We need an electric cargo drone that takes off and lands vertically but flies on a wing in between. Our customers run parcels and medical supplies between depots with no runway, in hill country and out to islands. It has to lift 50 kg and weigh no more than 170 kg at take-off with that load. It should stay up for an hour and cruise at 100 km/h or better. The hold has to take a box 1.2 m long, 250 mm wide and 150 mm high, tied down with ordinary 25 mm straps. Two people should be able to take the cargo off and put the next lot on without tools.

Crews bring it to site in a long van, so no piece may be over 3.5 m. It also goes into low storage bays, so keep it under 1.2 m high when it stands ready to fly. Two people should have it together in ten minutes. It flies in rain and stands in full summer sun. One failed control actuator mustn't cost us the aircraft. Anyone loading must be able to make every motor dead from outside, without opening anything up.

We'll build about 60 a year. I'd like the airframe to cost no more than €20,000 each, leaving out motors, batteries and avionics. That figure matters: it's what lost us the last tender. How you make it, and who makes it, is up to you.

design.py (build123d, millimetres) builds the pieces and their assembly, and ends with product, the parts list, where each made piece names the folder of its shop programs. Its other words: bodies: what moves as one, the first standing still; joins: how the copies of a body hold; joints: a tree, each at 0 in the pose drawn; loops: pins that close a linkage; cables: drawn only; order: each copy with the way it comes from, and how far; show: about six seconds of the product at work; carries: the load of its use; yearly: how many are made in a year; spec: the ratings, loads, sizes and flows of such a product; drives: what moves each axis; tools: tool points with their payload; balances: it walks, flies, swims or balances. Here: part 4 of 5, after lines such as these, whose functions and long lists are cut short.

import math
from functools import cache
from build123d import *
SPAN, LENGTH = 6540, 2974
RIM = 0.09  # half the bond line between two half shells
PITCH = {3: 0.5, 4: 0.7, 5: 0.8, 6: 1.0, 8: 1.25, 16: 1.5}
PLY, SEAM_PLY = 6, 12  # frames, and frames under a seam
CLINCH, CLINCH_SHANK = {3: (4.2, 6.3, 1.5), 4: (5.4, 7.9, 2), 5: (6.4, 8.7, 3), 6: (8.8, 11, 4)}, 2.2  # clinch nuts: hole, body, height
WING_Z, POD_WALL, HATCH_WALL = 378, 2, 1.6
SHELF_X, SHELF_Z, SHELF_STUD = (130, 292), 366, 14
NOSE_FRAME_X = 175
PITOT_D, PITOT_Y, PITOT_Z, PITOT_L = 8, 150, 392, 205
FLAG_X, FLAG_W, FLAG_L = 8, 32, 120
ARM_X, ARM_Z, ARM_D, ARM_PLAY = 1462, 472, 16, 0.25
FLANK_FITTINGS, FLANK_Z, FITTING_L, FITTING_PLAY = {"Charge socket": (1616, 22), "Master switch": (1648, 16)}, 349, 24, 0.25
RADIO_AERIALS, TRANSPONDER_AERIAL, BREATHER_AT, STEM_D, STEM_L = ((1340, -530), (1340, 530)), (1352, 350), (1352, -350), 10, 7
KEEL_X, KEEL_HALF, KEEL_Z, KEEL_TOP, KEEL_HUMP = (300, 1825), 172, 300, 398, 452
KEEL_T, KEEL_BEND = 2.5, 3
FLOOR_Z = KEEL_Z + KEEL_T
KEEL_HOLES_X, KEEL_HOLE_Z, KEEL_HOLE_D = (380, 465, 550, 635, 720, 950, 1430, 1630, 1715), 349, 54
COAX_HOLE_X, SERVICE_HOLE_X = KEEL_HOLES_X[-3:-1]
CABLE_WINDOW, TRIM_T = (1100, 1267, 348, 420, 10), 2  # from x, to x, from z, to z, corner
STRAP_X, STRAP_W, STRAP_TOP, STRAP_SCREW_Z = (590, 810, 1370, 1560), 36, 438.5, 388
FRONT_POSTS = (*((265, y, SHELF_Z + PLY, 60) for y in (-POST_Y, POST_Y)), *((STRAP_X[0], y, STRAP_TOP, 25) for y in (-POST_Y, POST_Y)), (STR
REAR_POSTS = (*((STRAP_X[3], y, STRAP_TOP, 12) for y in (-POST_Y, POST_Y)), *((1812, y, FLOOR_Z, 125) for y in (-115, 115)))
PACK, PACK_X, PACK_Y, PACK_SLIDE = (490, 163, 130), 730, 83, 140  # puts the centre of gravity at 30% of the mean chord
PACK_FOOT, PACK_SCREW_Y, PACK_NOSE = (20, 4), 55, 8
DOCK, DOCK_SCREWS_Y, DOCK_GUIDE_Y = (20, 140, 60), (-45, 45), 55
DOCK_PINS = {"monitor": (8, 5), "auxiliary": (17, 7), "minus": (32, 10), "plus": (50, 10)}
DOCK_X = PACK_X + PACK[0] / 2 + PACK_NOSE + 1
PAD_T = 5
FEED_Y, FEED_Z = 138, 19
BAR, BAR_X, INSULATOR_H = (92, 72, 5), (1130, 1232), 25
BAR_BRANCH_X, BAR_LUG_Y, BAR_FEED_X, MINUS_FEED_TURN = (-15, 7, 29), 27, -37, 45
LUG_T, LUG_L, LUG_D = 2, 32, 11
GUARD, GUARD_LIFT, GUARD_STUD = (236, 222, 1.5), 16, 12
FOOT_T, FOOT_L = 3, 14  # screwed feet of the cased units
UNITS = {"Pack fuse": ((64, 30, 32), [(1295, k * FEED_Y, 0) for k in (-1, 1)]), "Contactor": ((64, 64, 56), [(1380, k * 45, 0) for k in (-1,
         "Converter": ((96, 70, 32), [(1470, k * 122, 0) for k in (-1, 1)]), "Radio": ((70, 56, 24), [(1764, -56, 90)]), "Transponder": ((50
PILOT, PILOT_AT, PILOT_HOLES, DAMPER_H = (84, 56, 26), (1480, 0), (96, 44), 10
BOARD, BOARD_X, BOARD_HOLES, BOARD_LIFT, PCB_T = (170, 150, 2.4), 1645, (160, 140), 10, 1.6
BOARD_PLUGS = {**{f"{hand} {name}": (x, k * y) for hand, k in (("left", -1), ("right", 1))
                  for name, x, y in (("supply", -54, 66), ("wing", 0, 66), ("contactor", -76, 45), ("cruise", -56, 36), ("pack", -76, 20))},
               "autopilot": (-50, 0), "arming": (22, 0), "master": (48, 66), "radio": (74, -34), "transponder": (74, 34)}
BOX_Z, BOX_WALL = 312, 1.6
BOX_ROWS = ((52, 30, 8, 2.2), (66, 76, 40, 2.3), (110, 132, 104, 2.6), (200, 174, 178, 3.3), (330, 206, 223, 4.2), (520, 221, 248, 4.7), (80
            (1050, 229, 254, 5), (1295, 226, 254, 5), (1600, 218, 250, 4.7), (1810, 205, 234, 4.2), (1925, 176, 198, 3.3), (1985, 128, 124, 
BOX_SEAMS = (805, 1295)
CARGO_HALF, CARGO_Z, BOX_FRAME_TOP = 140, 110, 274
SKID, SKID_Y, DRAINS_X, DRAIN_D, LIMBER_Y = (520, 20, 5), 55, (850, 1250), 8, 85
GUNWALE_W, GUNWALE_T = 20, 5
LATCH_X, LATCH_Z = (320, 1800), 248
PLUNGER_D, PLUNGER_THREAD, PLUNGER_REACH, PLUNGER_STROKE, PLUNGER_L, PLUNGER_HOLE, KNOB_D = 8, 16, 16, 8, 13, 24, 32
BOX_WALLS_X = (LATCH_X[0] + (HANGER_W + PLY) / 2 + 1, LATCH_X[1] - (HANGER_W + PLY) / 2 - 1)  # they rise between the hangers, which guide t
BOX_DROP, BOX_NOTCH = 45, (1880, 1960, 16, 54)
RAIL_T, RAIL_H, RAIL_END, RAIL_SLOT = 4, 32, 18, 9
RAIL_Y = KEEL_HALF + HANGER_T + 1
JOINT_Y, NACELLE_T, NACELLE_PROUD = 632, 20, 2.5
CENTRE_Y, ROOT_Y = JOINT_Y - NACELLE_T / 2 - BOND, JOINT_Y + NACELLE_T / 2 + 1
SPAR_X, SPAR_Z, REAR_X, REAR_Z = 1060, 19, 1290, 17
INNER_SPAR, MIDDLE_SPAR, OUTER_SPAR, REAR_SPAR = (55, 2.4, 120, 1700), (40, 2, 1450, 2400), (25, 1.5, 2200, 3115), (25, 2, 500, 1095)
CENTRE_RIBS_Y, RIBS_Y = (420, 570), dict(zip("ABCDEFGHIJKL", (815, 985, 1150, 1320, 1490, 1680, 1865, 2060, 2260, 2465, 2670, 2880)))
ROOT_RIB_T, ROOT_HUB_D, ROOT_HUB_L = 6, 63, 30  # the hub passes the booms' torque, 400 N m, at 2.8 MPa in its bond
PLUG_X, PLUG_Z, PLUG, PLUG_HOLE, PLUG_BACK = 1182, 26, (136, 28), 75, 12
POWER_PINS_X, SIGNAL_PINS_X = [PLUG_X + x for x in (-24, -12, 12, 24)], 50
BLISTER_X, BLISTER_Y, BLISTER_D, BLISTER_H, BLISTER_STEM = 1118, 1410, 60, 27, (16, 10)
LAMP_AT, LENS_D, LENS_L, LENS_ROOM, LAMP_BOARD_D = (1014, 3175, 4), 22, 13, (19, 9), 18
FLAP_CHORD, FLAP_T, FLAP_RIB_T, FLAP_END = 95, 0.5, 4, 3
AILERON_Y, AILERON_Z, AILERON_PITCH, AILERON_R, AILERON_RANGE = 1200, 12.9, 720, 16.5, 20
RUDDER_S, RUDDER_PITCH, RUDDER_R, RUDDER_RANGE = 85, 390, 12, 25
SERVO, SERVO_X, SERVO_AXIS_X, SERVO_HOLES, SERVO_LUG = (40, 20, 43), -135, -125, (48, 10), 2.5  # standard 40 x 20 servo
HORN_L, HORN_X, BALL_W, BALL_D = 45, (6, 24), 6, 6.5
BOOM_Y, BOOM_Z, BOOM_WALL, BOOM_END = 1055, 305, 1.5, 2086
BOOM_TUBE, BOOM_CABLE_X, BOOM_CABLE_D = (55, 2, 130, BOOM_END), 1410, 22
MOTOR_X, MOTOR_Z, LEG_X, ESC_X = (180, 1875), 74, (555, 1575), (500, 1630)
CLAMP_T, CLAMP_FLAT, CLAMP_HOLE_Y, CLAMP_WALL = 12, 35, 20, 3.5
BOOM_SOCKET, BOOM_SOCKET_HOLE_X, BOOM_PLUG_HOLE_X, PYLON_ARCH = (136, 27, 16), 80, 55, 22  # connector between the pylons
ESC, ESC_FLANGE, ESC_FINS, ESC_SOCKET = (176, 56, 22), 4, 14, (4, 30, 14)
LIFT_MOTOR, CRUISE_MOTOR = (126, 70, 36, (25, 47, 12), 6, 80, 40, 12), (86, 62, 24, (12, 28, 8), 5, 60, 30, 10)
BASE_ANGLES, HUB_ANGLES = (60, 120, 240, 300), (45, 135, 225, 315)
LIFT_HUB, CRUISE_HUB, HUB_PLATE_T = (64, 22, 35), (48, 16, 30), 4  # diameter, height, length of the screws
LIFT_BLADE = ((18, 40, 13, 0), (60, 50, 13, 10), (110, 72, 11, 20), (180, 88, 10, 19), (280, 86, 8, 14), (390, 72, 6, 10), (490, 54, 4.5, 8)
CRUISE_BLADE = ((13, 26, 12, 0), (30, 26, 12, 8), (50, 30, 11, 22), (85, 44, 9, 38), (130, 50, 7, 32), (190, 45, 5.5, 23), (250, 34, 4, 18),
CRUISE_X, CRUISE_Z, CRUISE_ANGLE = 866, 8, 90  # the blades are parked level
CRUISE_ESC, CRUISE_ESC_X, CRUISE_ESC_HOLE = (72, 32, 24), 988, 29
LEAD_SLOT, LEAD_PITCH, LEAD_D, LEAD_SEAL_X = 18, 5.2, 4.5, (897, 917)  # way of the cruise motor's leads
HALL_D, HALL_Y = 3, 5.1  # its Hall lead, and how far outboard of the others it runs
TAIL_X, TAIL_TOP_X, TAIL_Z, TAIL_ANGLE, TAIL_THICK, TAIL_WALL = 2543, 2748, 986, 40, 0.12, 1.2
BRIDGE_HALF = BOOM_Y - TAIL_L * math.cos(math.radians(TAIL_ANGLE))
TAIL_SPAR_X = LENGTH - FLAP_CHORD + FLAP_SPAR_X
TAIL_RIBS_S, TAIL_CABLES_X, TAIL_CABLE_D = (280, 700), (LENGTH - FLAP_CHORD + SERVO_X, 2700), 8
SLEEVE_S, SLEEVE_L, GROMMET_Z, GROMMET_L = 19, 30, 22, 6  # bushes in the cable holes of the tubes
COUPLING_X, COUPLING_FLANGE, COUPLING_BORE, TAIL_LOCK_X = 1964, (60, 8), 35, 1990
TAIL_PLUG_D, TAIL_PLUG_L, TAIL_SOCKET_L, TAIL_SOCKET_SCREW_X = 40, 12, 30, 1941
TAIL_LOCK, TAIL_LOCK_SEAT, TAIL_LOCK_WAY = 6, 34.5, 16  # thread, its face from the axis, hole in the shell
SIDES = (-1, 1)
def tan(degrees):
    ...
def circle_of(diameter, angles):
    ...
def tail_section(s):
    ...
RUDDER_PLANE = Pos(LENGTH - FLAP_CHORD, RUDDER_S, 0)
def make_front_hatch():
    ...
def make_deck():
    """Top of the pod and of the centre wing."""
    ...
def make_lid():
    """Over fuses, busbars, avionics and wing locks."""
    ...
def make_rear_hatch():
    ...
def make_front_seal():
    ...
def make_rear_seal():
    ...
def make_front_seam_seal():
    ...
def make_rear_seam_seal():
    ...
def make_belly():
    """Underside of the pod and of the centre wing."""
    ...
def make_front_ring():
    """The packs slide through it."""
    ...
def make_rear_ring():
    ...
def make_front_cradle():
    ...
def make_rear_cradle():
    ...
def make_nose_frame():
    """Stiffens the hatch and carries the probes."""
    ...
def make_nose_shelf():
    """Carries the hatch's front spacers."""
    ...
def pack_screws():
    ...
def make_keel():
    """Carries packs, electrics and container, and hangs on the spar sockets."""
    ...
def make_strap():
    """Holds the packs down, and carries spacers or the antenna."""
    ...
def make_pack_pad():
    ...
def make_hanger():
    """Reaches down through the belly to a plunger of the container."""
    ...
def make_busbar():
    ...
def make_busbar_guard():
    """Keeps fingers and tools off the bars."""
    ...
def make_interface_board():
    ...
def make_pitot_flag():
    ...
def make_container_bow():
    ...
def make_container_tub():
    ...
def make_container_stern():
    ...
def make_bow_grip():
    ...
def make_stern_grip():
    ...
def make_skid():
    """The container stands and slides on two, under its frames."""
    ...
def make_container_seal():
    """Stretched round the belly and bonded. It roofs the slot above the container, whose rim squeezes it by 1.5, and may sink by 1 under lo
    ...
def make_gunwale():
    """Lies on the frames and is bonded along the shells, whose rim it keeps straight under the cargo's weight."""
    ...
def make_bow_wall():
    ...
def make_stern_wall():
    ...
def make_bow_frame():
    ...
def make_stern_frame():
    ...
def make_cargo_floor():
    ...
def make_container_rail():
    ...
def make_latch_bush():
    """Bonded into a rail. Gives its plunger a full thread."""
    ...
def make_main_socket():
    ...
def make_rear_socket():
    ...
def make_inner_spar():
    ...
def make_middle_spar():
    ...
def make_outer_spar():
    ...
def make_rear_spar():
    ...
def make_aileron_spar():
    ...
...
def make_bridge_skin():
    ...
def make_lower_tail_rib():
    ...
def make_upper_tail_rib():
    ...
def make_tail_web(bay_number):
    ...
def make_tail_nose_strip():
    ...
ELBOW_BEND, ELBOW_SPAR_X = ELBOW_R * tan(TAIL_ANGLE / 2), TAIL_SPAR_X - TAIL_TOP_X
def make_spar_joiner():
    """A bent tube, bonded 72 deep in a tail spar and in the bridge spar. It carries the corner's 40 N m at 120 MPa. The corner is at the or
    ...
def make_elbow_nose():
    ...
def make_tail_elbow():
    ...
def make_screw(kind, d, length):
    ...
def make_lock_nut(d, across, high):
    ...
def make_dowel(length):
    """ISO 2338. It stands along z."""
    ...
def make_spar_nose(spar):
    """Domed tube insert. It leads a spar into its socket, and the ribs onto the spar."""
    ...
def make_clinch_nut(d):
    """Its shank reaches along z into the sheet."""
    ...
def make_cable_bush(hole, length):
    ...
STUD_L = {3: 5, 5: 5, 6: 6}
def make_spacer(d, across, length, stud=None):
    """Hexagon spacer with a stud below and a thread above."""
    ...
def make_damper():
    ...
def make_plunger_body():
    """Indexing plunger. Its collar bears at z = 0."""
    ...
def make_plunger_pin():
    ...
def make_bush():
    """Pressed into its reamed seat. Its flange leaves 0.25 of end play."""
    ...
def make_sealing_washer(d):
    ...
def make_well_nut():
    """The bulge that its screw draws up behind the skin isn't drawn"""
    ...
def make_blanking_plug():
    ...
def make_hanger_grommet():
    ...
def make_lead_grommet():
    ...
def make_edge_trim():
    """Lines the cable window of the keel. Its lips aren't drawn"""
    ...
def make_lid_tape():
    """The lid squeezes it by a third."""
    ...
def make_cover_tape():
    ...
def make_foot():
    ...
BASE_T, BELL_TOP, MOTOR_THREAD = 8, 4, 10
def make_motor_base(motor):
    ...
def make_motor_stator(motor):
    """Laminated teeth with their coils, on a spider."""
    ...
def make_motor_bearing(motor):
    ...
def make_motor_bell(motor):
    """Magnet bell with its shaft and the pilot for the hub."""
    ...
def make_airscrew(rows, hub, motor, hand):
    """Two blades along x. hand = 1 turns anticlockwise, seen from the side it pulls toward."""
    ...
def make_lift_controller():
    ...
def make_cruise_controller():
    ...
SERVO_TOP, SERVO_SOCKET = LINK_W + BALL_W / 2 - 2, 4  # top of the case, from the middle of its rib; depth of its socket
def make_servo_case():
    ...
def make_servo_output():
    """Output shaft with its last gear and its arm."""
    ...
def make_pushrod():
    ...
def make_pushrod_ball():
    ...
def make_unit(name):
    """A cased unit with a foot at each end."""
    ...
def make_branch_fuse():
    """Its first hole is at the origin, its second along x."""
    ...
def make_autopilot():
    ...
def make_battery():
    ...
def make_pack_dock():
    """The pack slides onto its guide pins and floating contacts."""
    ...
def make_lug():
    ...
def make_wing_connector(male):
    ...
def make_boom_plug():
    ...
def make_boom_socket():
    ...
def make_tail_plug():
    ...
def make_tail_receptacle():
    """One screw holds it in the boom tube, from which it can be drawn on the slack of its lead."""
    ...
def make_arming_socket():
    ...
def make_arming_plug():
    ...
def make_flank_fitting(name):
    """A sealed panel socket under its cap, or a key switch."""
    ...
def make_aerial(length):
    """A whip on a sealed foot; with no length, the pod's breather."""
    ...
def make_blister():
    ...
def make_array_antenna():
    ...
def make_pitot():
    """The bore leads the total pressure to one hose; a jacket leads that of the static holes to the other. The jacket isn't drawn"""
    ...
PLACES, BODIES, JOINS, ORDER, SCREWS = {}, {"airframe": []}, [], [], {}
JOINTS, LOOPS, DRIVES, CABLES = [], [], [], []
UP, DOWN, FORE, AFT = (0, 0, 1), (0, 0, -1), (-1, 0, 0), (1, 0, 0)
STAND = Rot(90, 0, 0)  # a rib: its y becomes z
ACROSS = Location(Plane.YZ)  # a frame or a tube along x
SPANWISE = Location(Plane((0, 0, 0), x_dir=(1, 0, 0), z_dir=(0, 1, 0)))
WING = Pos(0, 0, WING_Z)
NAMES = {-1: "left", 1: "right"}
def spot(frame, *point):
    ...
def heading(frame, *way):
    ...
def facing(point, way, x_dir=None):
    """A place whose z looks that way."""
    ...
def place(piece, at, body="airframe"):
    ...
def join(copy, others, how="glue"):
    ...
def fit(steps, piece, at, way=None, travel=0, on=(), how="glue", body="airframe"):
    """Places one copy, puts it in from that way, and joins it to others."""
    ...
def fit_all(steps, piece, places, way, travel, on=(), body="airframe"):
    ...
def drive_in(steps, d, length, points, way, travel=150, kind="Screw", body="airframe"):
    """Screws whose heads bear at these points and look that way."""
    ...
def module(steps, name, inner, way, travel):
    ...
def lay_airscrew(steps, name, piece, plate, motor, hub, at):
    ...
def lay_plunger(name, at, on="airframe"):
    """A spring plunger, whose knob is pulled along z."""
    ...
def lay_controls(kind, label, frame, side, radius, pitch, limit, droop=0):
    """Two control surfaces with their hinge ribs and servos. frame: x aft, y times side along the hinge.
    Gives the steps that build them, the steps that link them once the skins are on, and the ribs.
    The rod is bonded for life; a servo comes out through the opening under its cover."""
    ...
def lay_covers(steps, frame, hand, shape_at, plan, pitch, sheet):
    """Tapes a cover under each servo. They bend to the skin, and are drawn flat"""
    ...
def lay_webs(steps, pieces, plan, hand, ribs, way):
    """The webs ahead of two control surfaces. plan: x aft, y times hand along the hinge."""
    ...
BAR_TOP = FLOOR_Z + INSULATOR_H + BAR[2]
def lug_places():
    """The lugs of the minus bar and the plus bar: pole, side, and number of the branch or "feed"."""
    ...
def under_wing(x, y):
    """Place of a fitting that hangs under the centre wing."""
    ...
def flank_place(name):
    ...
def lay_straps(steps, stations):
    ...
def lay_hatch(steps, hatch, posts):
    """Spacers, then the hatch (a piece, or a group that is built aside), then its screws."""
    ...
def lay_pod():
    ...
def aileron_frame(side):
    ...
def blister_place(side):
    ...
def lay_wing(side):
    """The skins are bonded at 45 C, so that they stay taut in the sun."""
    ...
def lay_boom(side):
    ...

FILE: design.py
def tail_frame(side):
    """x aft, z out of the panel's outer face, and y times -side up the panel."""
    return Pos(0, side * BOOM_Y, BOOM_Z) * Rot(-side * TAIL_ANGLE, 0, 0)


def lay_tail():
    steps, bridge = [], Pos(0, 0, TAIL_Z)
    upper = fit(steps, "Bridge skin", bridge * Pos(0, 0, RIM))
    lower = fit(steps, "Bridge skin", bridge * Rot(180, 0, 0) * Pos(0, 0, RIM), DOWN, 40, [upper])
    cross = fit(steps, "Bridge spar", bridge * Pos(TAIL_SPAR_X, 0, 0) * SPANWISE, (0, 1, 0), 500)
    for side in SIDES:
        frame, label, inner = tail_frame(side), NAMES[side], []
        up, normal = heading(frame, 0, -side, 0), heading(frame, *UP)
        root = frame * Rot(90 + 90 * side, 0, 0)
        corner, aside = bridge * Pos(TAIL_TOP_X, side * BRIDGE_HALF, 0) * Rot(-TAIL_ANGLE * (side > 0), 0, 0), []
        joiner = fit(aside, "Spar joiner", corner * Pos(ELBOW_SPAR_X, 0, 0), on=[cross])
        elbow = [fit(aside, "Tail elbow", corner, AFT, 40, [upper, lower, cross])]
        elbow.append(fit(aside, "Elbow nose", corner, FORE, 40, [upper, lower, cross, *elbow]))
        module(steps, f"{label} tail corner", aside, (0, side, 0), 100)
        controls, links, hinge_ribs = lay_controls("Ruddervator", label, frame * Pos(LENGTH - FLAP_CHORD, -side * RUDDER_S, 0), -side, RUDDER_R, RUDDER_PITCH, RUDDER_RANGE)
        inner += controls
        ribs = [fit(inner, piece, frame * Pos(0, -side * s, 0) * STAND, FORE, 200) for piece, s in zip(("Lower tail rib", "Upper tail rib"), TAIL_RIBS_S)]
        spar = fit(inner, "Tail spar", facing(spot(frame, TAIL_SPAR_X, 0, 0), up), up, 1100, [*hinge_ribs, *ribs, *elbow, joiner])
        ribs += lay_webs(inner, ("Lower tail web", "Upper tail web"), frame * Pos(LENGTH - FLAP_CHORD, -side * RUDDER_S, 0), -side, hinge_ribs, normal)
        strip = root * Location(nose_plane(*TAIL_NOSE))
        ribs.append(fit(inner, "Tail nose strip", strip, heading(strip, *UP), 60, ribs[:2]))
        skins = [fit(inner, f"{label.title()} outer tail skin", frame * Pos(0, 0, RIM), normal, 80, ribs + elbow)]
        skins.append(fit(inner, f"{label.title()} inner tail skin", frame * Pos(0, 0, -RIM), -normal, 100, ribs + elbow + skins))
        lay_covers(inner, frame, -side, tail_section, RUDDER_PLANE, RUDDER_PITCH, skins[1])
        module(steps, f"{label} tail panel", inner + links, -up, 100)
        inner, axis = [], Pos(0, side * BOOM_Y, BOOM_Z)
        tube_ = fit(inner, "Tail tube", facing(axis.position, AFT, tuple(up)), on=[spar])
        fit(inner, "Spar foot", facing(spot(axis, TAIL_SPAR_X, 0, 0), FORE, tuple(up)), AFT, 80, [tube_, spar])
        socket = fit(inner, "Tail socket", root, AFT, 350, [tube_, *skins])
        fit_all(inner, "Tail cable bush", [facing(spot(frame, x, -side * SLEEVE_S, 0), up) for x in TAIL_CABLES_X], up, 40, [socket])
        fit(inner, "Tail cone", root, AFT, 30, [tube_, socket, *skins])
        coupling = fit(inner, "Tail coupling", axis * facing((0, 0, 0), AFT, UP), FORE, 100, [tube_])
        fit(inner, "Tail plug", axis * Pos(COUPLING_X, 0, 0) * ACROSS, FORE, 30, [coupling])
        module(steps, f"{label} tail tube", inner, -up, 100)
    module(ORDER, "tail", steps, AFT, 200)
    drive_in(ORDER, TAIL_LOCK, 16, [(TAIL_LOCK_X, side * BOOM_Y, BOOM_Z - TAIL_LOCK_SEAT) for side in SIDES], DOWN, 40, "Countersunk screw")


def lay_nose():
    """Packs, their straps, and the hatch over them."""
    for side in SIDES:
        ORDER.append({"put": [place("Battery pack", Pos(PACK_X, side * PACK_Y, FLOOR_Z))], "path": [[-PACK_SLIDE, 0, 0], [0, 0, 250]]})
    drive_in(ORDER, 6, 12, [(x, y, FLOOR_Z + PACK_FOOT[1]) for x, y in pack_screws()], UP, 200)
    pads = fit_all(ORDER, "Pack pad", [Pos(x, 0, STRAP_TOP - KEEL_T - PAD_T) for x in STRAP_X[:2]], UP, 100)
    lay_straps(ORDER, STRAP_X[:2])
    for pad, strap in zip(pads, ("Strap-3", "Strap-4")):
        join(pad, [strap])
    steps = []
    hatch = fit(steps, "Front hatch", WING * Pos(0, 0, RIM))
    frame = fit(steps, "Nose frame", Pos(NOSE_FRAME_X, 0, WING_Z) * ACROSS, DOWN, 100, [hatch])
    for side in SIDES:
        probe = fit(steps, "Pitot probe", Pos(0, side * PITOT_Y, PITOT_Z) * ACROSS, FORE, 250, [hatch, frame])
        fit(steps, "Pitot flag", Pos(FLAG_X, side * PITOT_Y, PITOT_Z) * ACROSS, FORE, 60, [probe])
    ORDER.append({"group": "front hatch", "steps": steps})
    lay_hatch(ORDER, "@front hatch", FRONT_POSTS)


def lay_container():
    steps, rim = [], Pos(0, 0, BOX_Z - RIM)
    frame_at = lambda x: Pos(x, 0, BOX_Z) * ACROSS
    floor = fit(steps, "Cargo floor", Pos(sum(BOX_WALLS_X) / 2, 0, CARGO_Z), body="container")
    frames = [fit(steps, piece, frame_at(x), way, 300, [floor], body="container") for piece, x, way in (
        ("Bow wall", BOX_WALLS_X[0], FORE), ("Bow frame", BOX_SEAMS[0], DOWN), ("Stern frame", BOX_SEAMS[1], DOWN), ("Stern wall", BOX_WALLS_X[1], AFT))]
    rails = [fit(steps, "Container rail", Pos(sum(LATCH_X) / 2, side * (RAIL_Y + RAIL_T / 2), LATCH_Z) * STAND, AFT, 1500, frames, body="container") for side in SIDES]
    for side, rail in zip(SIDES, rails):
        fit_all(steps, "Latch bush", [facing((x, side * RAIL_Y, LATCH_Z), (0, side, 0), AFT) for x in LATCH_X], (0, side, 0), 20, [rail], "container")
    shells = [fit(steps, piece, rim, DOWN, 300, frames[k:k + 2], body="container") for k, piece in enumerate(("Container bow", "Container tub", "Container stern"))]
    fit_all(steps, "Gunwale", [Pos(0, 0, BOX_FRAME_TOP + GUNWALE_T / 2) * Rot(90 - 90 * side, 0, 0) for side in SIDES], UP, 100, frames + shells, "container")
    for piece, k in (("Bow grip", 0), ("Stern grip", -1)):
        fit(steps, piece, rim, UP, 300, [shells[k], frames[k]], body="container")
    fit_all(steps, "Skid", [rim * Pos(sum(BOX_SEAMS) / 2, side * SKID_Y, -max(row[2] for row in BOX_ROWS) - SKID[2] - RIM) for side in SIDES], DOWN, 20, shells[1:2], "container")
    lower = {"name": "container", "type": "slide", "on": "airframe", "moves": "container", "at": [SPAR_X, 0, LATCH_Z], "axis": list(DOWN), "range": [0, BOX_DROP], "comes_out": True,
             "after": {}, "holds_by": [f"Plunger pin-{len(PLACES['Plunger pin']) + 1}", "Hanger-1"]}
    JOINTS.append(lower)
    ORDER.extend([{"group": "container", "steps": steps}, {"put": ["@container"], "path": [[0, 0, -BOX_DROP], [-2100, 0, 0]]}])
    for side in SIDES:
        for x, end in zip(LATCH_X, ("front", "rear")):
            name = f"{NAMES[side]} {end} latch"
            lay_plunger(name, facing((x, side * (RAIL_Y + PLUNGER_REACH), LATCH_Z), (0, side, 0), AFT), "container")
            lower["after"][name] = PLUNGER_STROKE


def lay_airscrews():
    for side in SIDES:
        for x, end, turn in zip(MOTOR_X, ("front", "rear"), (side, -side)):
            lay_airscrew(ORDER, f"{NAMES[side]} {end} rotor", "Rotor CCW" if turn > 0 else "Rotor CW", "Rotor plate", LIFT_MOTOR, LIFT_HUB, Pos(x, side * BOOM_Y, BOOM_Z + MOTOR_Z))
        at = facing((CRUISE_X, side * JOINT_Y, WING_Z + CRUISE_Z), FORE, UP) * Rot(0, 0, CRUISE_ANGLE)
        lay_airscrew(ORDER, f"{NAMES[side]} propeller", "Propeller CCW" if side > 0 else "Propeller CW", "Propeller plate", CRUISE_MOTOR, CRUISE_HUB, at)


# ---------------------------------------------------------------- wiring

LUG_END, LUG_Z = (LUG_L, 0, LUG_D / 2 + 0.5), BAR_TOP + LUG_D / 2 + 0.5
BOARD_Z, FLOOR_RUN_Z = FLOOR_Z + BOARD_LIFT + BOARD[2], FLOOR_Z + 4
DOCK_END, PILOT_TOP = DOCK_X + DOCK[0], FLOOR_Z + DAMPER_H + PILOT[2]
SOCKET_Y, PLUG_Y, PINS_Z = JOINT_Y - NACELLE_T / 2 - PLUG_BACK, ROOT_Y + ROOT_RIB_T + PLUG_BACK, WING_Z + PLUG_Z
BOOM_PLUG_TOP, BOOM_RUN_Z = BOOM_Z + CLAMP_FLAT + PYLON_ARCH + PLUG_BACK, BOOM_Z + CLAMP_FLAT + FOOT_T + 5.5
POLES = {"plus": "red", "minus": "black"}


def cable(d, colour, *corners):
    """A cable along straight runs, bent round each corner."""
    corners, radius = [Vector(c) for c in corners], 3.3 * d
    runs = [(b - a).normalized() for a, b in zip(corners, corners[1:])]
    points = [(corners[0], runs[0])]
    for corner, before, after in zip(corners[1:], runs, runs[1:]):
        back = max(radius * tan(before.get_angle(after) / 2), 3)
        points += [(corner - before * back, before), (corner + after * back, after)]
    points.append((corners[-1], runs[-1]))
    CABLES.append({"d": d, "finish": colour + " rubber", "through": [["airframe", [round(v, 2) for v in p], [round(v, 4) for v in way]] for p, way in points]})


def unit_at(name, k=0):
    """x, y, top, half length and half width of a cased unit."""
    (length, wide, high), places = UNITS[name]
    return *places[k][:2], FLOOR_Z + high, length / 2, wide / 2


def down_to(plug, z):
    """The last two corners of a cable that comes down on a socket of the interface board."""
    x, y = BOARD_PLUGS[plug]
    return (BOARD_X + x, y, z), (BOARD_X + x, y, BOARD_Z)


def dock_pin(name):
    """Where a lead leaves the right dock, and its first corner. The left dock is its mirror image."""
    return [(DOCK_END + out, PACK_Y, FLOOR_Z + DOCK_PINS[name][0]) for out in (0, 24)]


def wire_pod(side):
    run = lambda d, colour, *corners: cable(d, colour, *((x, side * y, z) for x, y, z in corners))
    board = lambda plug, z: down_to(f"right {plug}", z)
    lug = lambda pole, k, out=0: tuple(spot(lug_places()[pole, 1, k] * Pos(out, 0, 0), *LUG_END))
    fuse_x, _, _, fuse_half, _ = unit_at("Pack fuse", 1)
    relay_x, relay_y, _, relay_half, _ = unit_at("Contactor", 1)
    feed_z, esc_y, esc_z = FLOOR_Z + FEED_Z, JOINT_Y + NACELLE_T / 2 + ESC_SOCKET[0], WING_Z + CRUISE_Z
    run(10, "red", *dock_pin("plus"), (DOCK_END + 72, FEED_Y, feed_z), (fuse_x - fuse_half, FEED_Y, feed_z))
    run(10, "red", (fuse_x + fuse_half, FEED_Y, feed_z), (relay_x, FEED_Y, feed_z), (relay_x, relay_y + relay_half, feed_z))
    run(10, "red", (relay_x - relay_half, BAR_LUG_Y, LUG_Z), lug("plus", "feed"))
    run(10, "black", *dock_pin("minus"), lug("minus", "feed", 26), lug("minus", "feed"))
    for (pole, k), pin_x, rise in zip((("minus", 1), ("plus", 2), ("minus", 2), ("plus", 1)), POWER_PINS_X, (0, -9, 2, 0)):
        x, _, z = lug(pole, k)
        run(8, POLES[pole], lug(pole, k), (x, 124, z), (x, 195, PINS_Z + rise), (x, 280, PINS_Z + rise), (pin_x, 390, PINS_Z + rise), (pin_x, 585, PINS_Z), (pin_x, SOCKET_Y, PINS_Z))
    low = CABLE_WINDOW[2] + 7  # through the keel, and on under the main socket
    for pole, y, esc_x in (("minus", 192, CRUISE_ESC_X - 7), ("plus", 203, CRUISE_ESC_X + 3)):
        x, _, z = lug(pole, 0)
        run(6, POLES[pole], lug(pole, 0), (x, 124, z), (x, 155, low), (x, y, low), (esc_x, y, low), (esc_x, y + 80, esc_z), (esc_x, esc_y, esc_z))
    for z in (esc_z - LEAD_PITCH, esc_z, esc_z + LEAD_PITCH):
        run(LEAD_D, "black", (CRUISE_ESC_X - 14.5, esc_y, z), (CRUISE_ESC_X - 14.5, 600, z), (941, 600, z), (927, JOINT_Y, z), (CRUISE_X, JOINT_Y, z))
    hall_x, hall_y = CRUISE_ESC_X - 19.4, JOINT_Y + HALL_Y
    run(HALL_D, "grey", (hall_x, esc_y, esc_z), (hall_x, 605.1, esc_z), (944.3, 605.1, esc_z), (930.3, hall_y, esc_z), (CRUISE_X, hall_y, esc_z))
    esc_x, lane = CRUISE_ESC_X + 13, BOARD_PLUGS["right cruise"][1]
    run(3, "grey", (esc_x, esc_y, esc_z), (esc_x, 290, esc_z), (esc_x, 214, low), (1257, 214, low), (1257, 140, 366), (1257, lane, 366), *board("cruise", 366))
    x = PLUG_X + SIGNAL_PINS_X
    run(9, "grey", (x, SOCKET_Y, PINS_Z), (x, 500, PINS_Z), (x + 12, 380, 400), (x + 12, 150, 400), (x + 12, BOARD_PLUGS["right wing"][1], 416), *board("wing", 416))
    run(4, "grey", *dock_pin("monitor"), (1090, 96, FLOOR_RUN_Z), (1290, 96, FLOOR_RUN_Z), (1340, 82, FLOOR_RUN_Z), (1538, 82, FLOOR_RUN_Z), (1538, 50, 335), (1538, 20, 352), *board("pack", 352))
    x, y, top, half, _ = unit_at("Converter", 1)
    run(7, "red", *dock_pin("auxiliary"), (1090, 104, FLOOR_RUN_Z + 4), (x - half, 104, FLOOR_RUN_Z + 4))
    run(7, "grey", (x + 35, y, top), (x + 35, y, 362), *board("supply", 362))
    run(4, "grey", (relay_x + relay_half, relay_y, 345), *board("contactor", 345))
    ports = lambda x, z: ((PILOT_AT[0] + x, 20, z), (PILOT_AT[0] + x, 20, PILOT_TOP))
    x = PLUG_X - SIGNAL_PINS_X
    run(3, "black", (x, SOCKET_Y, 400), (x, 500, 400), (x - 10, 400, 400), (x - 10, 140, 400), (x - 10, 70, 425), (1330, 70, 425), *ports(-34, 425))
    lane, inner = KEEL_HALF - 5, 110  # the hoses have 300 of slack, so that the hatch can be laid aside; they are drawn straight
    for k, colour in enumerate(("blue", "grey")):  # total and static pressure
        z = PITOT_Z + 4.4 * k - 2.2
        run(4, colour, (PITOT_L, PITOT_Y, z), (218, PITOT_Y, z), (250, lane, z + 13), (900, lane, z + 13), (978, lane, z + 42), (1010, inner, z + 42), (1100, inner, z + 42), (1150, inner, z + 35),
            (1400 + 14 * k, inner, z + 35), *ports(-10 + 14 * k, z + 35))


def wire_aerial(x, y, name, port):
    """A coaxial lead from an aerial, through the keel to its unit."""
    side, (unit_x, unit_y, top, *_) = math.copysign(1, y), unit_at(name)
    shift, foot = 6 * (name == "Transponder"), spot(under_wing(x, y), 0, 0, -STEM_L)
    cable(3, "black", foot, (x, y, 393), (x, side * 205, 393), (COAX_HOLE_X, side * 195, 352 + shift), (COAX_HOLE_X, side * 150, 352 + shift), (COAX_HOLE_X + 60, side * 150, 376 + shift),
          (unit_x + port, side * 150, 376 + shift), (unit_x + port, unit_y + side * 16, 376 + shift), (unit_x + port, unit_y + side * 16, top))


def wire_avionics():
    for name in ("Radio", "Transponder"):
        x, y, top, *_ = unit_at(name)
        cable(4, "grey", (x - 8, y, top), (x - 8, y, 360), *down_to(name.lower(), 360))
    for x, y in RADIO_AERIALS:
        wire_aerial(x, y, "Radio", 18)
    wire_aerial(*TRANSPONDER_AERIAL, "Transponder", 6)
    cable(5, "red", (ARM_X, 0, ARM_Z - 22), (ARM_X, 0, 400), *down_to("arming", 400))
    cable(8, "grey", (PILOT_AT[0] + 28, 0, PILOT_TOP), (PILOT_AT[0] + 28, 0, 378), *down_to("autopilot", 378))
    cable(4, "black", (STRAP_X[2] + 45, 0, STRAP_TOP), (STRAP_X[2] + 45, 0, 385), (PILOT_AT[0] - 34, 0, 385), (PILOT_AT[0] - 34, 0, PILOT_TOP))
    back = spot(flank_place("Master switch"), 0, 0, -FITTING_L)
    cable(3, "grey", back, (back.X - 4, 150, back.Z), *down_to("master", back.Z))
    for k, side in enumerate(SIDES):  # the charge socket feeds each pack's auxiliary lead, at the input of its converter
        x, y, _, half, _ = unit_at("Converter", k)
        back = spot(flank_place("Charge socket"), 0, 0, -FITTING_L) + Vector(0, 0, 4.5 * side)
        way = [(1575, 144, 324), (x + half, 144, 324)] if side > 0 else [(1575, 135, 316), (1549, 110, 307), (1549, -100, 307), (x + half, -100, 312)]
        cable(7, "red", back, (back.X + 4, 150, back.Z), *way)


def wire_wing(side):
    """Each lead ends in a keyed plug, with slack to lift its controller, motor or servo out; the slack isn't drawn"""
    run = lambda d, colour, *corners: cable(d, colour, *((x, side * y, z) for x, y, z in corners))
    socket_end, esc_end = BOOM_SOCKET[0] / 2, ESC[0] / 2 - ESC_SOCKET[0]
    for end, esc_x, motor_x, pins, poles in ((-1, ESC_X[0], MOTOR_X[0], POWER_PINS_X[:2], ("minus", "plus")), (1, ESC_X[1], MOTOR_X[1], POWER_PINS_X[:1:-1], ("plus", "minus"))):
        for d, x, lane, colour in ((8, pins[0], -5, POLES[poles[0]]), (8, pins[1], 4, POLES[poles[1]]), (3, PLUG_X + end * 42, -11, "grey")):
            run(d, colour, (x, PLUG_Y, PINS_Z), (x, BOOM_Y, PINS_Z), (x, BOOM_Y, BOOM_PLUG_TOP))
            run(d, colour, (PLUG_X + end * socket_end, BOOM_Y + lane, BOOM_RUN_Z), (esc_x - end * esc_end, BOOM_Y + lane, BOOM_RUN_Z))
        for d, lane, colour in ((7, -8, "black"), (7, 0, "black"), (7, 8, "black"), (3, 13.2, "grey")):
            run(d, colour, (esc_x + end * esc_end, BOOM_Y + lane, BOOM_RUN_Z), (motor_x, BOOM_Y + lane, BOOM_RUN_Z), (motor_x, BOOM_Y + lane, BOOM_Z + MOTOR_Z))
    x, lane = PLUG_X + SIGNAL_PINS_X, BOOM_Y + 11
    run(5, "grey", (x + 6, PLUG_Y, 398), (x + 6, BOOM_Y, 398), (x + 6, BOOM_Y, BOOM_PLUG_TOP))
    run(5, "grey", (PLUG_X + socket_end, lane, BOOM_RUN_Z), (BOOM_CABLE_X, lane, BOOM_RUN_Z), (BOOM_CABLE_X, BOOM_Y - 6, BOOM_Z), (COUPLING_X - TAIL_SOCKET_L, BOOM_Y, BOOM_Z))
    servo_w = SERVO_TOP - SERVO[2] + SERVO_SOCKET
    servo = lambda k, back: (lambda p: (p.X, abs(p.Y), p.Z))(spot(aileron_frame(side), SERVO_X, side * (k * AILERON_PITCH + servo_w - back), 0))
    run(4, "grey", (x - 2, PLUG_Y, 401), (x - 2, 1085, 401), servo(0, 45), servo(0, 0))
    x = PLUG_X - SIGNAL_PINS_X - 8
    run(4, "grey", (x, PLUG_Y, 398), (x, 1720, 398), servo(1, 60), servo(1, 0))
    stem = lambda down: (lambda p: (p.X, abs(p.Y), p.Z))(spot(blister_place(side), 0, 0, -BLISTER_STEM[1] - down))
    run(3, "black", (x, PLUG_Y, 406), (x - 6, 800, 406), stem(22), stem(0))
    lamp_x, lamp_y, lamp_z = LAMP_AT[0], LAMP_AT[1], WING_Z + LAMP_AT[2]
    run(3, "grey", (x, PLUG_Y, 392), (x, 1700, 390), (1098, 1800, 390), (1098, 2900, 388), (lamp_x + 112, lamp_y - 112, lamp_z), (lamp_x, lamp_y, lamp_z))
    on_panel = lambda *corners: [spot(tail_frame(side), x, -side * s, 0) for x, s in corners]
    inlet, servo_s = COUPLING_X + TAIL_PLUG_L, RUDDER_S + servo_w
    cable(4, "grey", *on_panel((inlet, -3), (TAIL_CABLES_X[0], -3), (TAIL_CABLES_X[0], servo_s)))
    cable(4, "grey", *on_panel((inlet, 3), (TAIL_CABLES_X[1], 3), (TAIL_CABLES_X[1], 330), (TAIL_CABLES_X[0], 400), (TAIL_CABLES_X[0], servo_s + RUDDER_PITCH)))


lay_pod()
for wing_side in SIDES:
    lay_wing(wing_side)
    lay_boom(wing_side)
    wire_pod(wing_side)
    wire_wing(wing_side)
lay_tail()
lay_nose()
lay_container()
lay_airscrews()
wire_avionics()


def copies(name, piece):
    return [at * piece for at in PLACES[name]]


def screws(name):
    return copies(name, make_screw(*SCREWS[name]))


if __name__ == "__main__":
    assembly = Compound(children=[
        *copies("Keel", make_keel()),  # Keel
        *copies("Front ring", make_front_ring()),  # Front ring
        *copies("Rear ring", make_rear_ring()),  # Rear ring
        *copies("Front cradle", make_front_cradle()),  # Front cradle
        *copies("Rear cradle", make_rear_cradle()),  # Rear cradle
        *copies("Clinch nut M4", make_clinch_nut(4)),  # Clinch nut M4
        *copies("Clinch nut M6", make_clinch_nut(6)),  # Clinch nut M6
        *copies("Clinch nut M5", make_clinch_nut(5)),  # Clinch nut M5
        *copies("Clinch nut M3", make_clinch_nut(3)),  # Clinch nut M3
        *copies("Edge trim", make_edge_trim()),  # Edge trim
        *copies("Keel grommet", make_cable_bush(KEEL_HOLE_D, GROMMET_L)),  # Keel grommet
        *copies("Busbar insulator", make_spacer(6, 19, INSULATOR_H)),  # Busbar insulator
        *copies("Fuse insulator", make_spacer(6, 16, INSULATOR_H + BAR[2])),  # Fuse insulator
        *copies("Lift fuse", make_branch_fuse()),  # Lift fuse
        *copies("Cruise fuse", make_branch_fuse()),  # Cruise fuse
        *copies("Busbar", make_busbar()),  # Busbar
        *copies("Guard spacer", make_spacer(6, 13, GUARD_LIFT, GUARD_STUD)),  # Guard spacer
        *copies("Cable lug", make_lug()),  # Cable lug
        *copies("Busbar guard", make_busbar_guard()),  # Busbar guard
        *copies("Pack dock", make_pack_dock()),  # Pack dock
        *copies("Pack fuse", make_unit("Pack fuse")),  # Pack fuse
        *copies("Contactor", make_unit("Contactor")),  # Contactor
        *copies("Converter", make_unit("Converter")),  # Converter
        *copies("Radio", make_unit("Radio")),  # Radio
        *copies("Transponder", make_unit("Transponder")),  # Transponder
        *copies("Damper", make_damper()),  # Damper
        *copies("Autopilot", make_autopilot()),  # Autopilot
        *copies("Board spacer", make_spacer(3, 5.5, BOARD_LIFT)),  # Board spacer
        *copies("Interface board", make_interface_board()),  # Interface board
        *copies("Hanger", make_hanger()),  # Hanger
        *copies("Wing lock collar", make_wing_lock_collar()),  # Wing lock collar
        *copies("Main socket", make_main_socket()),  # Main socket
        *copies("Rear socket", make_rear_socket()),  # Rear socket
        *copies("Centre rib", make_centre_rib()),  # Centre rib
        *copies("Strap", make_strap()),  # Strap
        *copies("Array antenna", make_array_antenna()),  # Array antenna
        *copies("Belly", make_belly()),  # Belly
        *copies("Hanger grommet", make_hanger_grommet()),  # Hanger grommet
        *copies("Nose shelf", make_nose_shelf()),  # Nose shelf
        *copies("Charge socket", make_flank_fitting("Charge socket")),  # Charge socket
        *copies("Master switch", make_flank_fitting("Master switch")),  # Master switch
        *copies("Radio aerial", make_aerial(120)),  # Radio aerial
        *copies("Transponder aerial", make_aerial(70)),  # Transponder aerial
        *copies("Breather", make_aerial(0)),  # Breather
        *copies("Container seal", make_container_seal()),  # Container seal
        *copies("Deck", make_deck()),  # Deck
        *copies("Front seam seal", make_front_seam_seal()),  # Front seam seal
        *copies("Front seal", make_front_seal()),  # Front seal
        *copies("Rear seam seal", make_rear_seam_seal()),  # Rear seam seal
        *copies("Rear seal", make_rear_seal()),  # Rear seal
        *copies("Lid tape", make_lid_tape()),  # Lid tape
        *copies("Well nut", make_well_nut()),  # Well nut
        *copies("Lid", make_lid()),  # Lid
        *copies("Arming socket", make_arming_socket()),  # Arming socket
        *copies("Arming plug", make_arming_plug()),  # Arming plug
        *copies("Sealing washer M4", make_sealing_washer(4)),  # Sealing washer M4
        *copies("Rear hatch", make_rear_hatch()),  # Rear hatch
        *copies("Hatch spacer 12", make_spacer(5, 10, 12)),  # Hatch spacer 12
        *copies("Hatch spacer 125", make_spacer(5, 10, 125)),  # Hatch spacer 125
        *copies("Sealing washer M5", make_sealing_washer(5)),  # Sealing washer M5
        *copies("Nacelle rib", make_nacelle_rib()),  # Nacelle rib
        *copies("Socket plate", make_socket_plate()),  # Socket plate
        *copies("Wing socket", make_wing_connector(male=False)),  # Wing socket
        *copies("Lead grommet", make_lead_grommet()),  # Lead grommet
        *copies("Root seal", make_root_seal()),  # Root seal
        *copies("Cruise controller", make_cruise_controller()),  # Cruise controller
        *copies("Motor fork", make_motor_fork()),  # Motor fork
        *copies("Cruise motor base", make_motor_base(CRUISE_MOTOR)),  # Cruise motor base
        *copies("Cruise motor bell", make_motor_bell(CRUISE_MOTOR)),  # Cruise motor bell
        *copies("Cruise motor stator", make_motor_stator(CRUISE_MOTOR)),  # Cruise motor stator
        *copies("Cruise motor bearing", make_motor_bearing(CRUISE_MOTOR)),  # Cruise motor bearing
        *copies("Lock nut M6", make_lock_nut(6, 10, 7)),  # Lock nut M6
        *copies("Inner spar", make_inner_spar()),  # Inner spar
        *copies("Main spar nose", make_spar_nose(INNER_SPAR)),  # Main spar nose
        *copies("Inner ring", make_inner_ring()),  # Inner ring
        *copies("Middle spar", make_middle_spar()),  # Middle spar
        *copies("Outer ring", make_outer_ring()),  # Outer ring
        *copies("Outer spar", make_outer_spar()),  # Outer spar
        *copies("Pylon", make_pylon()),  # Pylon
        *copies("Dowel 4x8", make_dowel(8)),  # Dowel 4x8
        *copies("Dowel 4x10", make_dowel(10)),  # Dowel 4x10
        *copies("Wing rib A", make_wing_rib("A")),  # Wing rib A
        *copies("Wing rib B", make_wing_rib("B")),  # Wing rib B
        *copies("Wing rib C", make_wing_rib("C")),  # Wing rib C
        *copies("Wing rib D", make_wing_rib("D")),  # Wing rib D
        *copies("Wing rib E", make_wing_rib("E")),  # Wing rib E
        *copies("Wing rib F", make_wing_rib("F")),  # Wing rib F
        *copies("Wing rib G", make_wing_rib("G")),  # Wing rib G
        *copies("Wing rib H", make_wing_rib("H")),  # Wing rib H
        *copies("Wing rib I", make_wing_rib("I")),  # Wing rib I
        *copies("Wing rib J", make_wing_rib("J")),  # Wing rib J
        *copies("Wing rib K", make_wing_rib("K")),  # Wing rib K
        *copies("Wing rib L", make_wing_rib("L")),  # Wing rib L

        *copies("Left root rib", make_left_root_rib()),  # Left root rib
        *copies("Right root rib", make_right_root_rib()),  # Right root rib
        *copies("Rear spar", make_rear_spar()),  # Rear spar
        *copies("Rear spar nose", make_spar_nose(REAR_SPAR)),  # Rear spar nose
        *copies("Wing plug", make_wing_connector(male=True)),  # Wing plug
        *copies("Boom plug", make_boom_plug()),  # Boom plug
        *copies("Boom socket", make_boom_socket()),  # Boom socket
        *copies("Aileron rod", make_aileron_rod()),  # Aileron rod
        *copies("Servo rib", make_servo_rib()),  # Servo rib
        *copies("Aileron skin", make_aileron_skin()),  # Aileron skin
        *copies("Aileron horn", make_aileron_horn()),  # Aileron horn
        *copies("Hinge bush", make_bush()),  # Hinge bush
        *copies("Aileron rib", make_aileron_rib()),  # Aileron rib
        *copies("Servo case", make_servo_case()),  # Servo case
        *copies("Servo output", make_servo_output()),  # Servo output
        *copies("Pushrod", make_pushrod()),  # Pushrod
        *copies("Pushrod ball", make_pushrod_ball()),  # Pushrod ball
        *copies("Hinge rib", make_hinge_rib()),  # Hinge rib
        *copies("Aileron spar", make_aileron_spar()),  # Aileron spar
        *copies("Inner wing web", make_wing_web(0)),  # Inner wing web
        *copies("Outer wing web", make_wing_web(1)),  # Outer wing web
        *copies("Left nose strip", make_left_nose_strip()),  # Left nose strip
        *copies("Right nose strip", make_right_nose_strip()),  # Right nose strip
        *copies("Stringer", make_stringer()),  # Stringer
        *copies("Left upper skin", make_left_upper_skin()),  # Left upper skin
        *copies("Left lower skin", make_left_lower_skin()),  # Left lower skin
        *copies("Servo cover", make_servo_cover()),  # Servo cover
        *copies("Cover tape", make_cover_tape()),  # Cover tape
        *copies("Left tip", make_left_tip()),  # Left tip
        *copies("Lamp board", make_lamp_board()),  # Lamp board
        *copies("Red lens", make_lens()),  # Red lens
        *copies("Heading antenna", make_blister()),  # Heading antenna
        *copies("Plunger body", make_plunger_body()),  # Plunger body
        *copies("Plunger pin", make_plunger_pin()),  # Plunger pin
        *copies("Boom tube", make_boom_tube()),  # Boom tube
        *copies("Tube clamp", make_tube_clamp()),  # Tube clamp
        *copies("Former B", make_former_b()),  # Former B
        *copies("Former C", make_former_c()),  # Former C
        *copies("Former D", make_former_d()),  # Former D
        *copies("Former A", make_former_a()),  # Former A
        *copies("Motor post", make_motor_post()),  # Motor post
        *copies("Boom grommet", make_cable_bush(BOOM_CABLE_D, GROMMET_L)),  # Boom grommet
        *copies("Tail lock collar", make_tail_lock_collar()),  # Tail lock collar
        *copies("Tail receptacle", make_tail_receptacle()),  # Tail receptacle
        *copies("Motor plate", make_motor_plate()),  # Motor plate
        *copies("Boom top", make_boom_top()),  # Boom top
        *copies("Boom bottom", make_boom_bottom()),  # Boom bottom
        *copies("Lift controller", make_lift_controller()),  # Lift controller
        *copies("Lift motor base", make_motor_base(LIFT_MOTOR)),  # Lift motor base
        *copies("Lift motor bell", make_motor_bell(LIFT_MOTOR)),  # Lift motor bell
        *copies("Lift motor stator", make_motor_stator(LIFT_MOTOR)),  # Lift motor stator
        *copies("Lift motor bearing", make_motor_bearing(LIFT_MOTOR)),  # Lift motor bearing
        *copies("Leg socket", make_leg_socket()),  # Leg socket
        *copies("Leg", make_leg()),  # Leg
        *copies("Foot", make_foot()),  # Foot
        *copies("Blanking plug", make_blanking_plug()),  # Blanking plug
        *copies("Right upper skin", make_right_upper_skin()),  # Right upper skin
        *copies("Right lower skin", make_right_lower_skin()),  # Right lower skin
        *copies("Right tip", make_right_tip()),  # Right tip
        *copies("Green lamp board", make_lamp_board()),  # Green lamp board
        *copies("Green lens", make_lens()),  # Green lens
        *copies("Bridge skin", make_bridge_skin()),  # Bridge skin
        *copies("Bridge spar", make_bridge_spar()),  # Bridge spar
        *copies("Tail elbow", make_tail_elbow()),  # Tail elbow
        *copies("Elbow nose", make_elbow_nose()),  # Elbow nose
        *copies("Spar joiner", make_spar_joiner()),  # Spar joiner
        *copies("Ruddervator rod", make_ruddervator_rod()),  # Ruddervator rod
        *copies("Ruddervator skin", make_ruddervator_skin()),  # Ruddervator skin
        *copies("Oil plug", make_blanking_plug()),  # Oil plug
        *copies("Ruddervator horn", make_ruddervator_horn()),  # Ruddervator horn
        *copies("Ruddervator rib", make_ruddervator_rib()),  # Ruddervator rib
        *copies("Lower tail rib", make_lower_tail_rib()),  # Lower tail rib
        *copies("Upper tail rib", make_upper_tail_rib()),  # Upper tail rib
        *copies("Tail spar", make_tail_spar()),  # Tail spar
        *copies("Lower tail web", make_tail_web(0)),  # Lower tail web
        *copies("Upper tail web", make_tail_web(1)),  # Upper tail web
        *copies("Tail nose strip", make_tail_nose_strip()),  # Tail nose strip
        *copies("Left outer tail skin", make_left_outer_tail_skin()),  # Left outer tail skin
        *copies("Left inner tail skin", make_left_inner_tail_skin()),  # Left inner tail skin
        *copies("Tail tube", make_tail_tube()),  # Tail tube
        *copies("Spar foot", make_spar_foot()),  # Spar foot
        *copies("Tail socket", make_tail_socket()),  # Tail socket
        *copies("Tail cable bush", make_cable_bush(TAIL_CABLE_D, SLEEVE_L)),  # Tail cable bush
        *copies("Tail cone", make_tail_cone()),  # Tail cone
        *copies("Tail coupling", make_tail_coupling()),  # Tail coupling
        *copies("Tail plug", make_tail_plug()),  # Tail plug
        *copies("Right outer tail skin", make_right_outer_tail_skin()),  # Right outer tail skin
        *copies("Right inner tail skin", make_right_inner_tail_skin()),  # Right inner tail skin
        *copies("Battery pack", make_battery()),  # Battery pack
        *copies("Pack pad", make_pack_pad()),  # Pack pad
        *copies("Front hatch", make_front_hatch()),  # Front hatch
        *copies("Nose frame", make_nose_frame()),  # Nose frame
        *copies("Pitot probe", make_pitot()),  # Pitot probe
        *copies("Pitot flag", make_pitot_flag()),  # Pitot flag
        *copies("Hatch spacer 60", make_spacer(5, 10, 60, SHELF_STUD)),  # Hatch spacer 60
        *copies("Lock nut M5", make_lock_nut(5, 8, 6.2)),  # Lock nut M5
        *copies("Hatch spacer 25", make_spacer(5, 10, 25)),  # Hatch spacer 25
        *copies("Hatch spacer 45", make_spacer(5, 10, 45)),  # Hatch spacer 45
        *copies("Cargo floor", make_cargo_floor()),  # Cargo floor
        *copies("Bow wall", make_bow_wall()),  # Bow wall
        *copies("Bow frame", make_bow_frame()),  # Bow frame
        *copies("Stern frame", make_stern_frame()),  # Stern frame
        *copies("Stern wall", make_stern_wall()),  # Stern wall
        *copies("Container rail", make_container_rail()),  # Container rail
        *copies("Latch bush", make_latch_bush()),  # Latch bush
        *copies("Container bow", make_container_bow()),  # Container bow
        *copies("Container tub", make_container_tub()),  # Container tub
        *copies("Container stern", make_container_stern()),  # Container stern
        *copies("Gunwale", make_gunwale()),  # Gunwale
        *copies("Bow grip", make_bow_grip()),  # Bow grip
        *copies("Stern grip", make_stern_grip()),  # Stern grip
        *copies("Skid", make_skid()),  # Skid
        *copies("Rotor CW", make_airscrew(LIFT_BLADE, LIFT_HUB, LIFT_MOTOR, -1)),  # Rotor CW
        *copies("Rotor plate", make_rotor_plate()),  # Rotor plate
        *copies("Rotor CCW", make_airscrew(LIFT_BLADE, LIFT_HUB, LIFT_MOTOR, 1)),  # Rotor CCW
        *copies("Propeller CW", make_airscrew(CRUISE_BLADE, CRUISE_HUB, CRUISE_MOTOR, -1)),  # Propeller CW
        *copies("Propeller plate", make_propeller_plate()),  # Propeller plate
        *copies("Propeller CCW", make_airscrew(CRUISE_BLADE, CRUISE_HUB, CRUISE_MOTOR, 1)),  # Propeller CCW
        *screws("Button screw M4x10"),  # Button screw M4x10
        *screws("Button screw M4x16"),  # Button screw M4x16
        *screws("Button screw M5x8"),  # Button screw M5x8
        *screws("Button screw M6x10"),  # Button screw M6x10
        *screws("Countersunk screw M6x16"),  # Countersunk screw M6x16
        *screws("Screw M3x6"),  # Screw M3x6
        *screws("Screw M3x8"),  # Screw M3x8
        *screws("Screw M3x10"),  # Screw M3x10
        *screws("Screw M3x30"),  # Screw M3x30
        *screws("Screw M4x8"),  # Screw M4x8
        *screws("Screw M5x12"),  # Screw M5x12
        *screws("Screw M5x14"),  # Screw M5x14
        *screws("Screw M5x16"),  # Screw M5x16
        *screws("Screw M5x30"),  # Screw M5x30
        *screws("Screw M6x12"),  # Screw M6x12
        *screws("Screw M6x14"),  # Screw M6x14
        *screws("Screw M6x35"),  # Screw M6x35
        *screws("Screw M6x45"),  # Screw M6x45
        *screws("Screw M6x50"),  # Screw M6x50
    ])


# ---------------------------------------------------------------- product


def made(material, finish, *names):
    return {name: {"folder": name.lower().replace(" ", "_"), "material": material, "finish": finish} for name in names}


def bought(what, material, finish, grams, threads=()):
    return {"bought": what, "material": material, "finish": finish, "grams": grams, **({"threads": list(threads)} if threads else {})}


def thread(d, x, y, start, end, male=False):
    return {"male": male, "d": d, "pitch": PITCH[d], "from": [round(x, 3), round(y, 3), start], "to": [round(x, 3), round(y, 3), end]}


def spacer(what, material, finish, grams, d, length, stud=None, deep=None):
    return bought(what, material, finish, grams, [thread(d, 0, 0, 0, -(stud or STUD_L[d]), male=True), thread(d, 0, 0, length, length - (deep or min(2 * d, length - 2)))])


def outrunner(kind, what, motor, grams):
    _, high, _, _, d, base_circle, hub_circle, _ = motor
    parts = (("base", "aluminium", "black anodised", [thread(d, x, y, 0, MOTOR_THREAD) for x, y in circle_of(base_circle, BASE_ANGLES)]), ("stator", "steel", "copper", ()),
             ("bearing", "steel", "steel", ()), ("bell", "steel", "black anodised", [thread(d, x, y, high, high - MOTOR_THREAD) for x, y in circle_of(hub_circle, HUB_ANGLES)]))
    return {f"{kind} motor {part}": bought(what, material, finish, g, threads) for (part, material, finish, threads), g in zip(parts, grams)}


STANDARDS = {"Screw": "ISO4762", "Button screw": "ISO7380", "Countersunk screw": "ISO10642"}
SERVO_NAME, PUSHROD_NAME = "brushless CAN servo 12 V 6 A peak, 8 N m, IP67, with arm", "pushrod 125 with two M3 ball links"
PLUNGER_NAME = "spring indexing plunger M16 x 1.5, pin 8, with rest position and a red band that shows until it is home"
WHITE, BLACK = "white paint", "black anodised"
PIECES = {
    **made("PC", WHITE, "Front hatch", "Deck", "Lid", "Rear hatch", "Belly", "Container bow", "Container tub", "Container stern", "Boom top", "Boom bottom", "Bridge skin",
           *(f"{side} {face} skin" for side in ("Left", "Right") for face in ("upper", "lower", "outer tail", "inner tail"))),
    **made("PC", "white plastic", "Servo cover", "Skid", "Gunwale", "Left nose strip", "Right nose strip", "Tail nose strip"),
    **made("spruce", "spruce", "Stringer"),
    **made("PC", "clear", "Busbar guard"),
    **made("plywood", "plywood", "Front ring", "Rear ring", "Front cradle", "Rear cradle", "Nose frame", "Nose shelf", "Bow wall", "Stern wall", "Bow frame", "Stern frame", "Cargo floor",
           "Centre rib", "Lower tail rib", "Upper tail rib", *(f"Wing rib {letter}" for letter in RIBS_Y), *(f"Former {letter}" for letter in "ABCD"),
           "Inner wing web", "Outer wing web", "Lower tail web", "Upper tail web"),
    **made("aluminium 5052-H32", "aluminium", "Keel", "Strap"),
    **made("aluminium 5052-H32", WHITE, "Aileron skin", "Ruddervator skin"),
    **made("aluminium 6061-T6", "aluminium", "Hanger", "Container rail", "Left root rib", "Right root rib", "Servo rib", "Hinge rib", "Aileron rib", "Aileron horn", "Ruddervator rib", "Ruddervator horn",
           "Inner ring", "Outer ring", "Tube clamp", "Motor post", "Wing lock collar", "Tail lock collar", "Latch bush", "Socket plate", "Spar joiner", "Spar foot"),
    **made("aluminium 6061-T6", BLACK, "Nacelle rib", "Motor fork", "Pylon", "Motor plate", "Rotor plate", "Propeller plate", "Leg socket", "Leg", "Tail coupling"),
    **made("aluminium 7075-T6", "aluminium", "Main socket", "Rear socket", "Inner spar", "Middle spar", "Outer spar", "Rear spar", "Aileron spar", "Boom tube", "Tail spar", "Bridge spar"),
    **made("aluminium 7075-T6", "black paint", "Tail tube"),
    **made("stainless steel 304", "stainless steel", "Aileron rod", "Ruddervator rod"),
    **made("PETG", WHITE, "Left tip", "Right tip", "Tail socket", "Tail cone", "Tail elbow", "Elbow nose"),
    **made("PETG", "white plastic", "Bow grip", "Stern grip"),
    **made("PETG", "#e8322c plastic", "Pitot flag"),
    **made("copper", "tin", "Busbar"),
    **made("foam", "black foam", "Pack pad", "Root seal", "Container seal"),
    **made("rubber", "black rubber", "Front seal", "Rear seal", "Front seam seal", "Rear seam seal"),
    **made("FR4", "green plastic", "Interface board", "Lamp board", "Green lamp board"),
    "Red lens": {"folder": "lens", "material": "acrylic", "finish": "#ff3020 plastic"},
    "Green lens": {"folder": "lens", "material": "acrylic", "finish": "#20e070 plastic"},
    **outrunner("Lift", "brushless outrunner motor 126 x 70, 100 V, 8 kW in hover, 18 kW peak, Hall sensor, IP45", LIFT_MOTOR, (300, 1650, 80, 950)),
    **outrunner("Cruise", "brushless outrunner motor 86 x 62, 100 V 6 kW, Hall sensor, IP45", CRUISE_MOTOR, (170, 720, 21, 440)),
    **{f"Rotor {hand}": bought(f"carbon rotor 45 x 18 inch {hand}", "carbon fibre", "black plastic", 520) for hand in ("CW", "CCW")},
    **{f"Propeller {hand}": bought(f"carbon propeller 25 x 20 inch {hand}", "carbon fibre", "black plastic", 170) for hand in ("CW", "CCW")},
    "Lift controller": bought("potted motor controller 120 V 250 A, dual CAN, rotor parking, IP66", "aluminium", BLACK, 680),
    "Cruise controller": bought("potted motor controller 120 V 70 A, dual CAN, propeller parking, IP66", "aluminium", BLACK, 130),
    "Servo case": bought(SERVO_NAME, "aluminium", BLACK, 72),
    "Servo output": bought(SERVO_NAME, "aluminium", "aluminium", 10, [thread(3, 0, -HORN_L, SERVO_TOP + 2, SERVO_TOP + 6)]),
    "Pushrod": bought(PUSHROD_NAME, "steel", "stainless steel", 11),
    "Pushrod ball": bought(PUSHROD_NAME, "steel", "stainless steel", 1),
    "Hinge bush": bought("flanged polymer bush 5 x 7 x 5", "acetal (POM)", "grey plastic", 0.2),
    "Battery pack": bought("lithium battery pack 28S 103.6 V 45 Ah 600 A peak with protection board, thermistors, remote on/off and an auxiliary terminal fused at 50 A", "aluminium", "dark grey plastic", 21000),
    "Pack dock": bought("blind-mate battery connector, 2 x 500 A, 2 x 50 A and 6 signal contacts", "PA6", "black plastic", 190),
    "Pack fuse": bought("fuse 150 V DC 400 A in its holder", "PA6", "black plastic", 130),
    "Lift fuse": bought("bolt-down fuse 120 V DC 175 A", "copper", "grey plastic", 14),
    "Cruise fuse": bought("bolt-down fuse 120 V DC 80 A", "copper", "grey plastic", 14),
    "Contactor": bought("sealed contactor 150 V DC 500 A with precharge, coil 12 V", "PA6", "black plastic", 430),
    "Converter": bought("DC converter 120 V to 12 V 30 A, with an output diode for parallel use", "aluminium", BLACK, 340),
    "Radio": bought("mesh data radio 12 V 10 W", "aluminium", BLACK, 130),
    "Transponder": bought("ADS-B transponder 12 V 2 W", "aluminium", "grey paint", 55),
    "Autopilot": bought("triple autopilot 12 V 6 W with two supply inputs, and inertial, air data and satellite sensors", "aluminium", "#d06018 paint", 190),
    "Array antenna": bought("anti-jam satellite antenna, 8 elements", "ABS", "light grey plastic", 330),
    "Heading antenna": bought("satellite antenna 60 mm", "ABS", "white plastic", 70),
    "Radio aerial": bought("whip aerial 1.4 GHz, bulkhead mount", "rubber", "light grey plastic", 22),
    "Transponder aerial": bought("quarter-wave aerial 1090 MHz, bulkhead mount", "rubber", "light grey plastic", 18),
    "Breather": bought("membrane vent M10", "PA6", "light grey plastic", 3),
    "Pitot probe": bought("pitot-static probe 8 x 205, two hose ports", "aluminium", "aluminium", 20),
    "Charge socket": bought("touch-proof panel socket 120 V DC 4 x 50 A with cap, IP67", "PA6", "black plastic", 40),
    "Master switch": bought("key switch 16 mm 24 V 1 A, IP67", "PA6", "black plastic", 15),
    "Arming socket": bought("latching panel socket 12 V 4 x 5 A", "PA6", "black plastic", 12),
    "Arming plug": bought("latching two-pole arming plug 12 V 5 A", "PA6", "black plastic", 8),
    "Wing socket": bought("floating blind-mate socket, 4 x 250 A, 20 x 8 A and 1 coaxial contact", "PA6", "black plastic", 140),
    "Wing plug": bought("floating blind-mate plug, 4 x 250 A, 20 x 8 A and 1 coaxial contact", "PA6", "black plastic", 120),
    "Boom socket": bought("floating blind-mate socket with side outlets, 4 x 250 A and 20 x 8 A", "PA6", "black plastic", 130),
    "Boom plug": bought("floating blind-mate plug, 4 x 250 A and 20 x 8 A", "PA6", "black plastic", 110),
    "Tail receptacle": bought("blind-mate round socket, 8 x 8 A", "PA6", "black plastic", 50,
                              [{**thread(4, 0, 0, 0, 0), "from": [0, -COUPLING_R, TAIL_SOCKET_SCREW_X - COUPLING_X], "to": [0, 10 - COUPLING_R, TAIL_SOCKET_SCREW_X - COUPLING_X]}]),
    "Tail plug": bought("blind-mate round plug, 8 x 8 A", "PA6", "black plastic", 25),
    "Cable lug": bought("crimp cable lug M6", "copper", "tin", 12),
    "Plunger body": bought(PLUNGER_NAME, "stainless steel", "stainless steel", 45, [thread(PLUNGER_THREAD, 0, 0, 0, -PLUNGER_REACH, male=True)]),
    "Plunger pin": bought(PLUNGER_NAME, "stainless steel", "black plastic", 28),
    "Foot": bought("rubber buffer 34 x 18 with M8 stud", "rubber", "black rubber", 28, [thread(8, 0, 0, 0, 13, male=True)]),
    "Busbar insulator": spacer("stand-off insulator M6 x 25", "PA6-GF30", "#a02820 plastic", 18, 6, INSULATOR_H),
    "Fuse insulator": spacer("stand-off insulator M6 x 30", "PA6-GF30", "#a02820 plastic", 16, 6, INSULATOR_H + BAR[2]),
    "Guard spacer": spacer("insulating hexagon spacer M6 x 16, brass stud", "PA6-GF30", "#a02820 plastic", 7, 6, GUARD_LIFT, GUARD_STUD),
    "Board spacer": spacer("hexagon spacer M3 x 10", "brass", "brass", 2, 3, BOARD_LIFT),
    "Damper": spacer("rubber mount M3, 10 x 10", "rubber", "black rubber", 2, 3, DAMPER_H),
    **{f"Hatch spacer {length}": spacer(f"hexagon spacer M5 x {length}", "aluminium", "aluminium", round(1 + 0.22 * length), 5, length, SHELF_STUD if z == SHELF_Z + PLY else None)
       for _, _, z, length in FRONT_POSTS + REAR_POSTS},
    **{f"Clinch nut M{d}": bought(f"self-clinching nut M{d}, knurled", "steel", "zinc steel", grams, [thread(d, 0, 0, CLINCH_SHANK, -CLINCH[d][2])])
       for d, grams in zip(CLINCH, (0.4, 0.7, 1.1, 2.6))},
    "Well nut": bought("EPDM well nut M4, brass insert", "rubber", "black rubber", 1.2, [thread(4, 0, 0, -6, -12)]),
    **{f"Sealing washer M{d}": bought(f"EPDM sealing washer {d} x {2 * d + 1} x 1", "rubber", "black rubber", 0.1) for d in (4, 5)},
    "Blanking plug": bought("EPDM blanking plug 11", "rubber", "white rubber", 0.5),
    "Oil plug": bought("EPDM blanking plug 11", "rubber", "black rubber", 0.5),
    "Main spar nose": bought("domed nylon tube insert 55", "PA6", "black plastic", 10),
    "Rear spar nose": bought("domed nylon tube insert 25", "PA6", "black plastic", 3),
    "Hanger grommet": bought("EPDM slot grommet for a flat bar 30 x 5", "rubber", "black rubber", 3),
    "Lead grommet": bought("split EPDM cable insert, 3 x 4.5 and 1 x 3", "rubber", "black rubber", 7),
    "Edge trim": bought("EPDM edge trim for 2.5 sheet, cut to length", "rubber", "black rubber", 8),
    "Cover tape": bought("double-sided acrylic foam tape 8 x 1.1, cut to length", "foam", "light grey foam", 2),
    "Lid tape": bought("closed-cell EPDM foam tape 6 x 1.2, self-adhesive", "foam", "black foam", 2),
    "Tail cable bush": bought("nylon cable bush 8 x 6 x 30", "PA6", "black plastic", 0.7),
    "Boom grommet": bought("open nylon grommet 22 x 20 x 6", "PA6", "black plastic", 0.4),
    "Keel grommet": bought("open nylon grommet 54 x 52 x 6", "PA6", "black plastic", 1.2),
    **{f"Lock nut M{d}": {"bought": f"ISO7040 M{d}"} for d in (5, 6)},
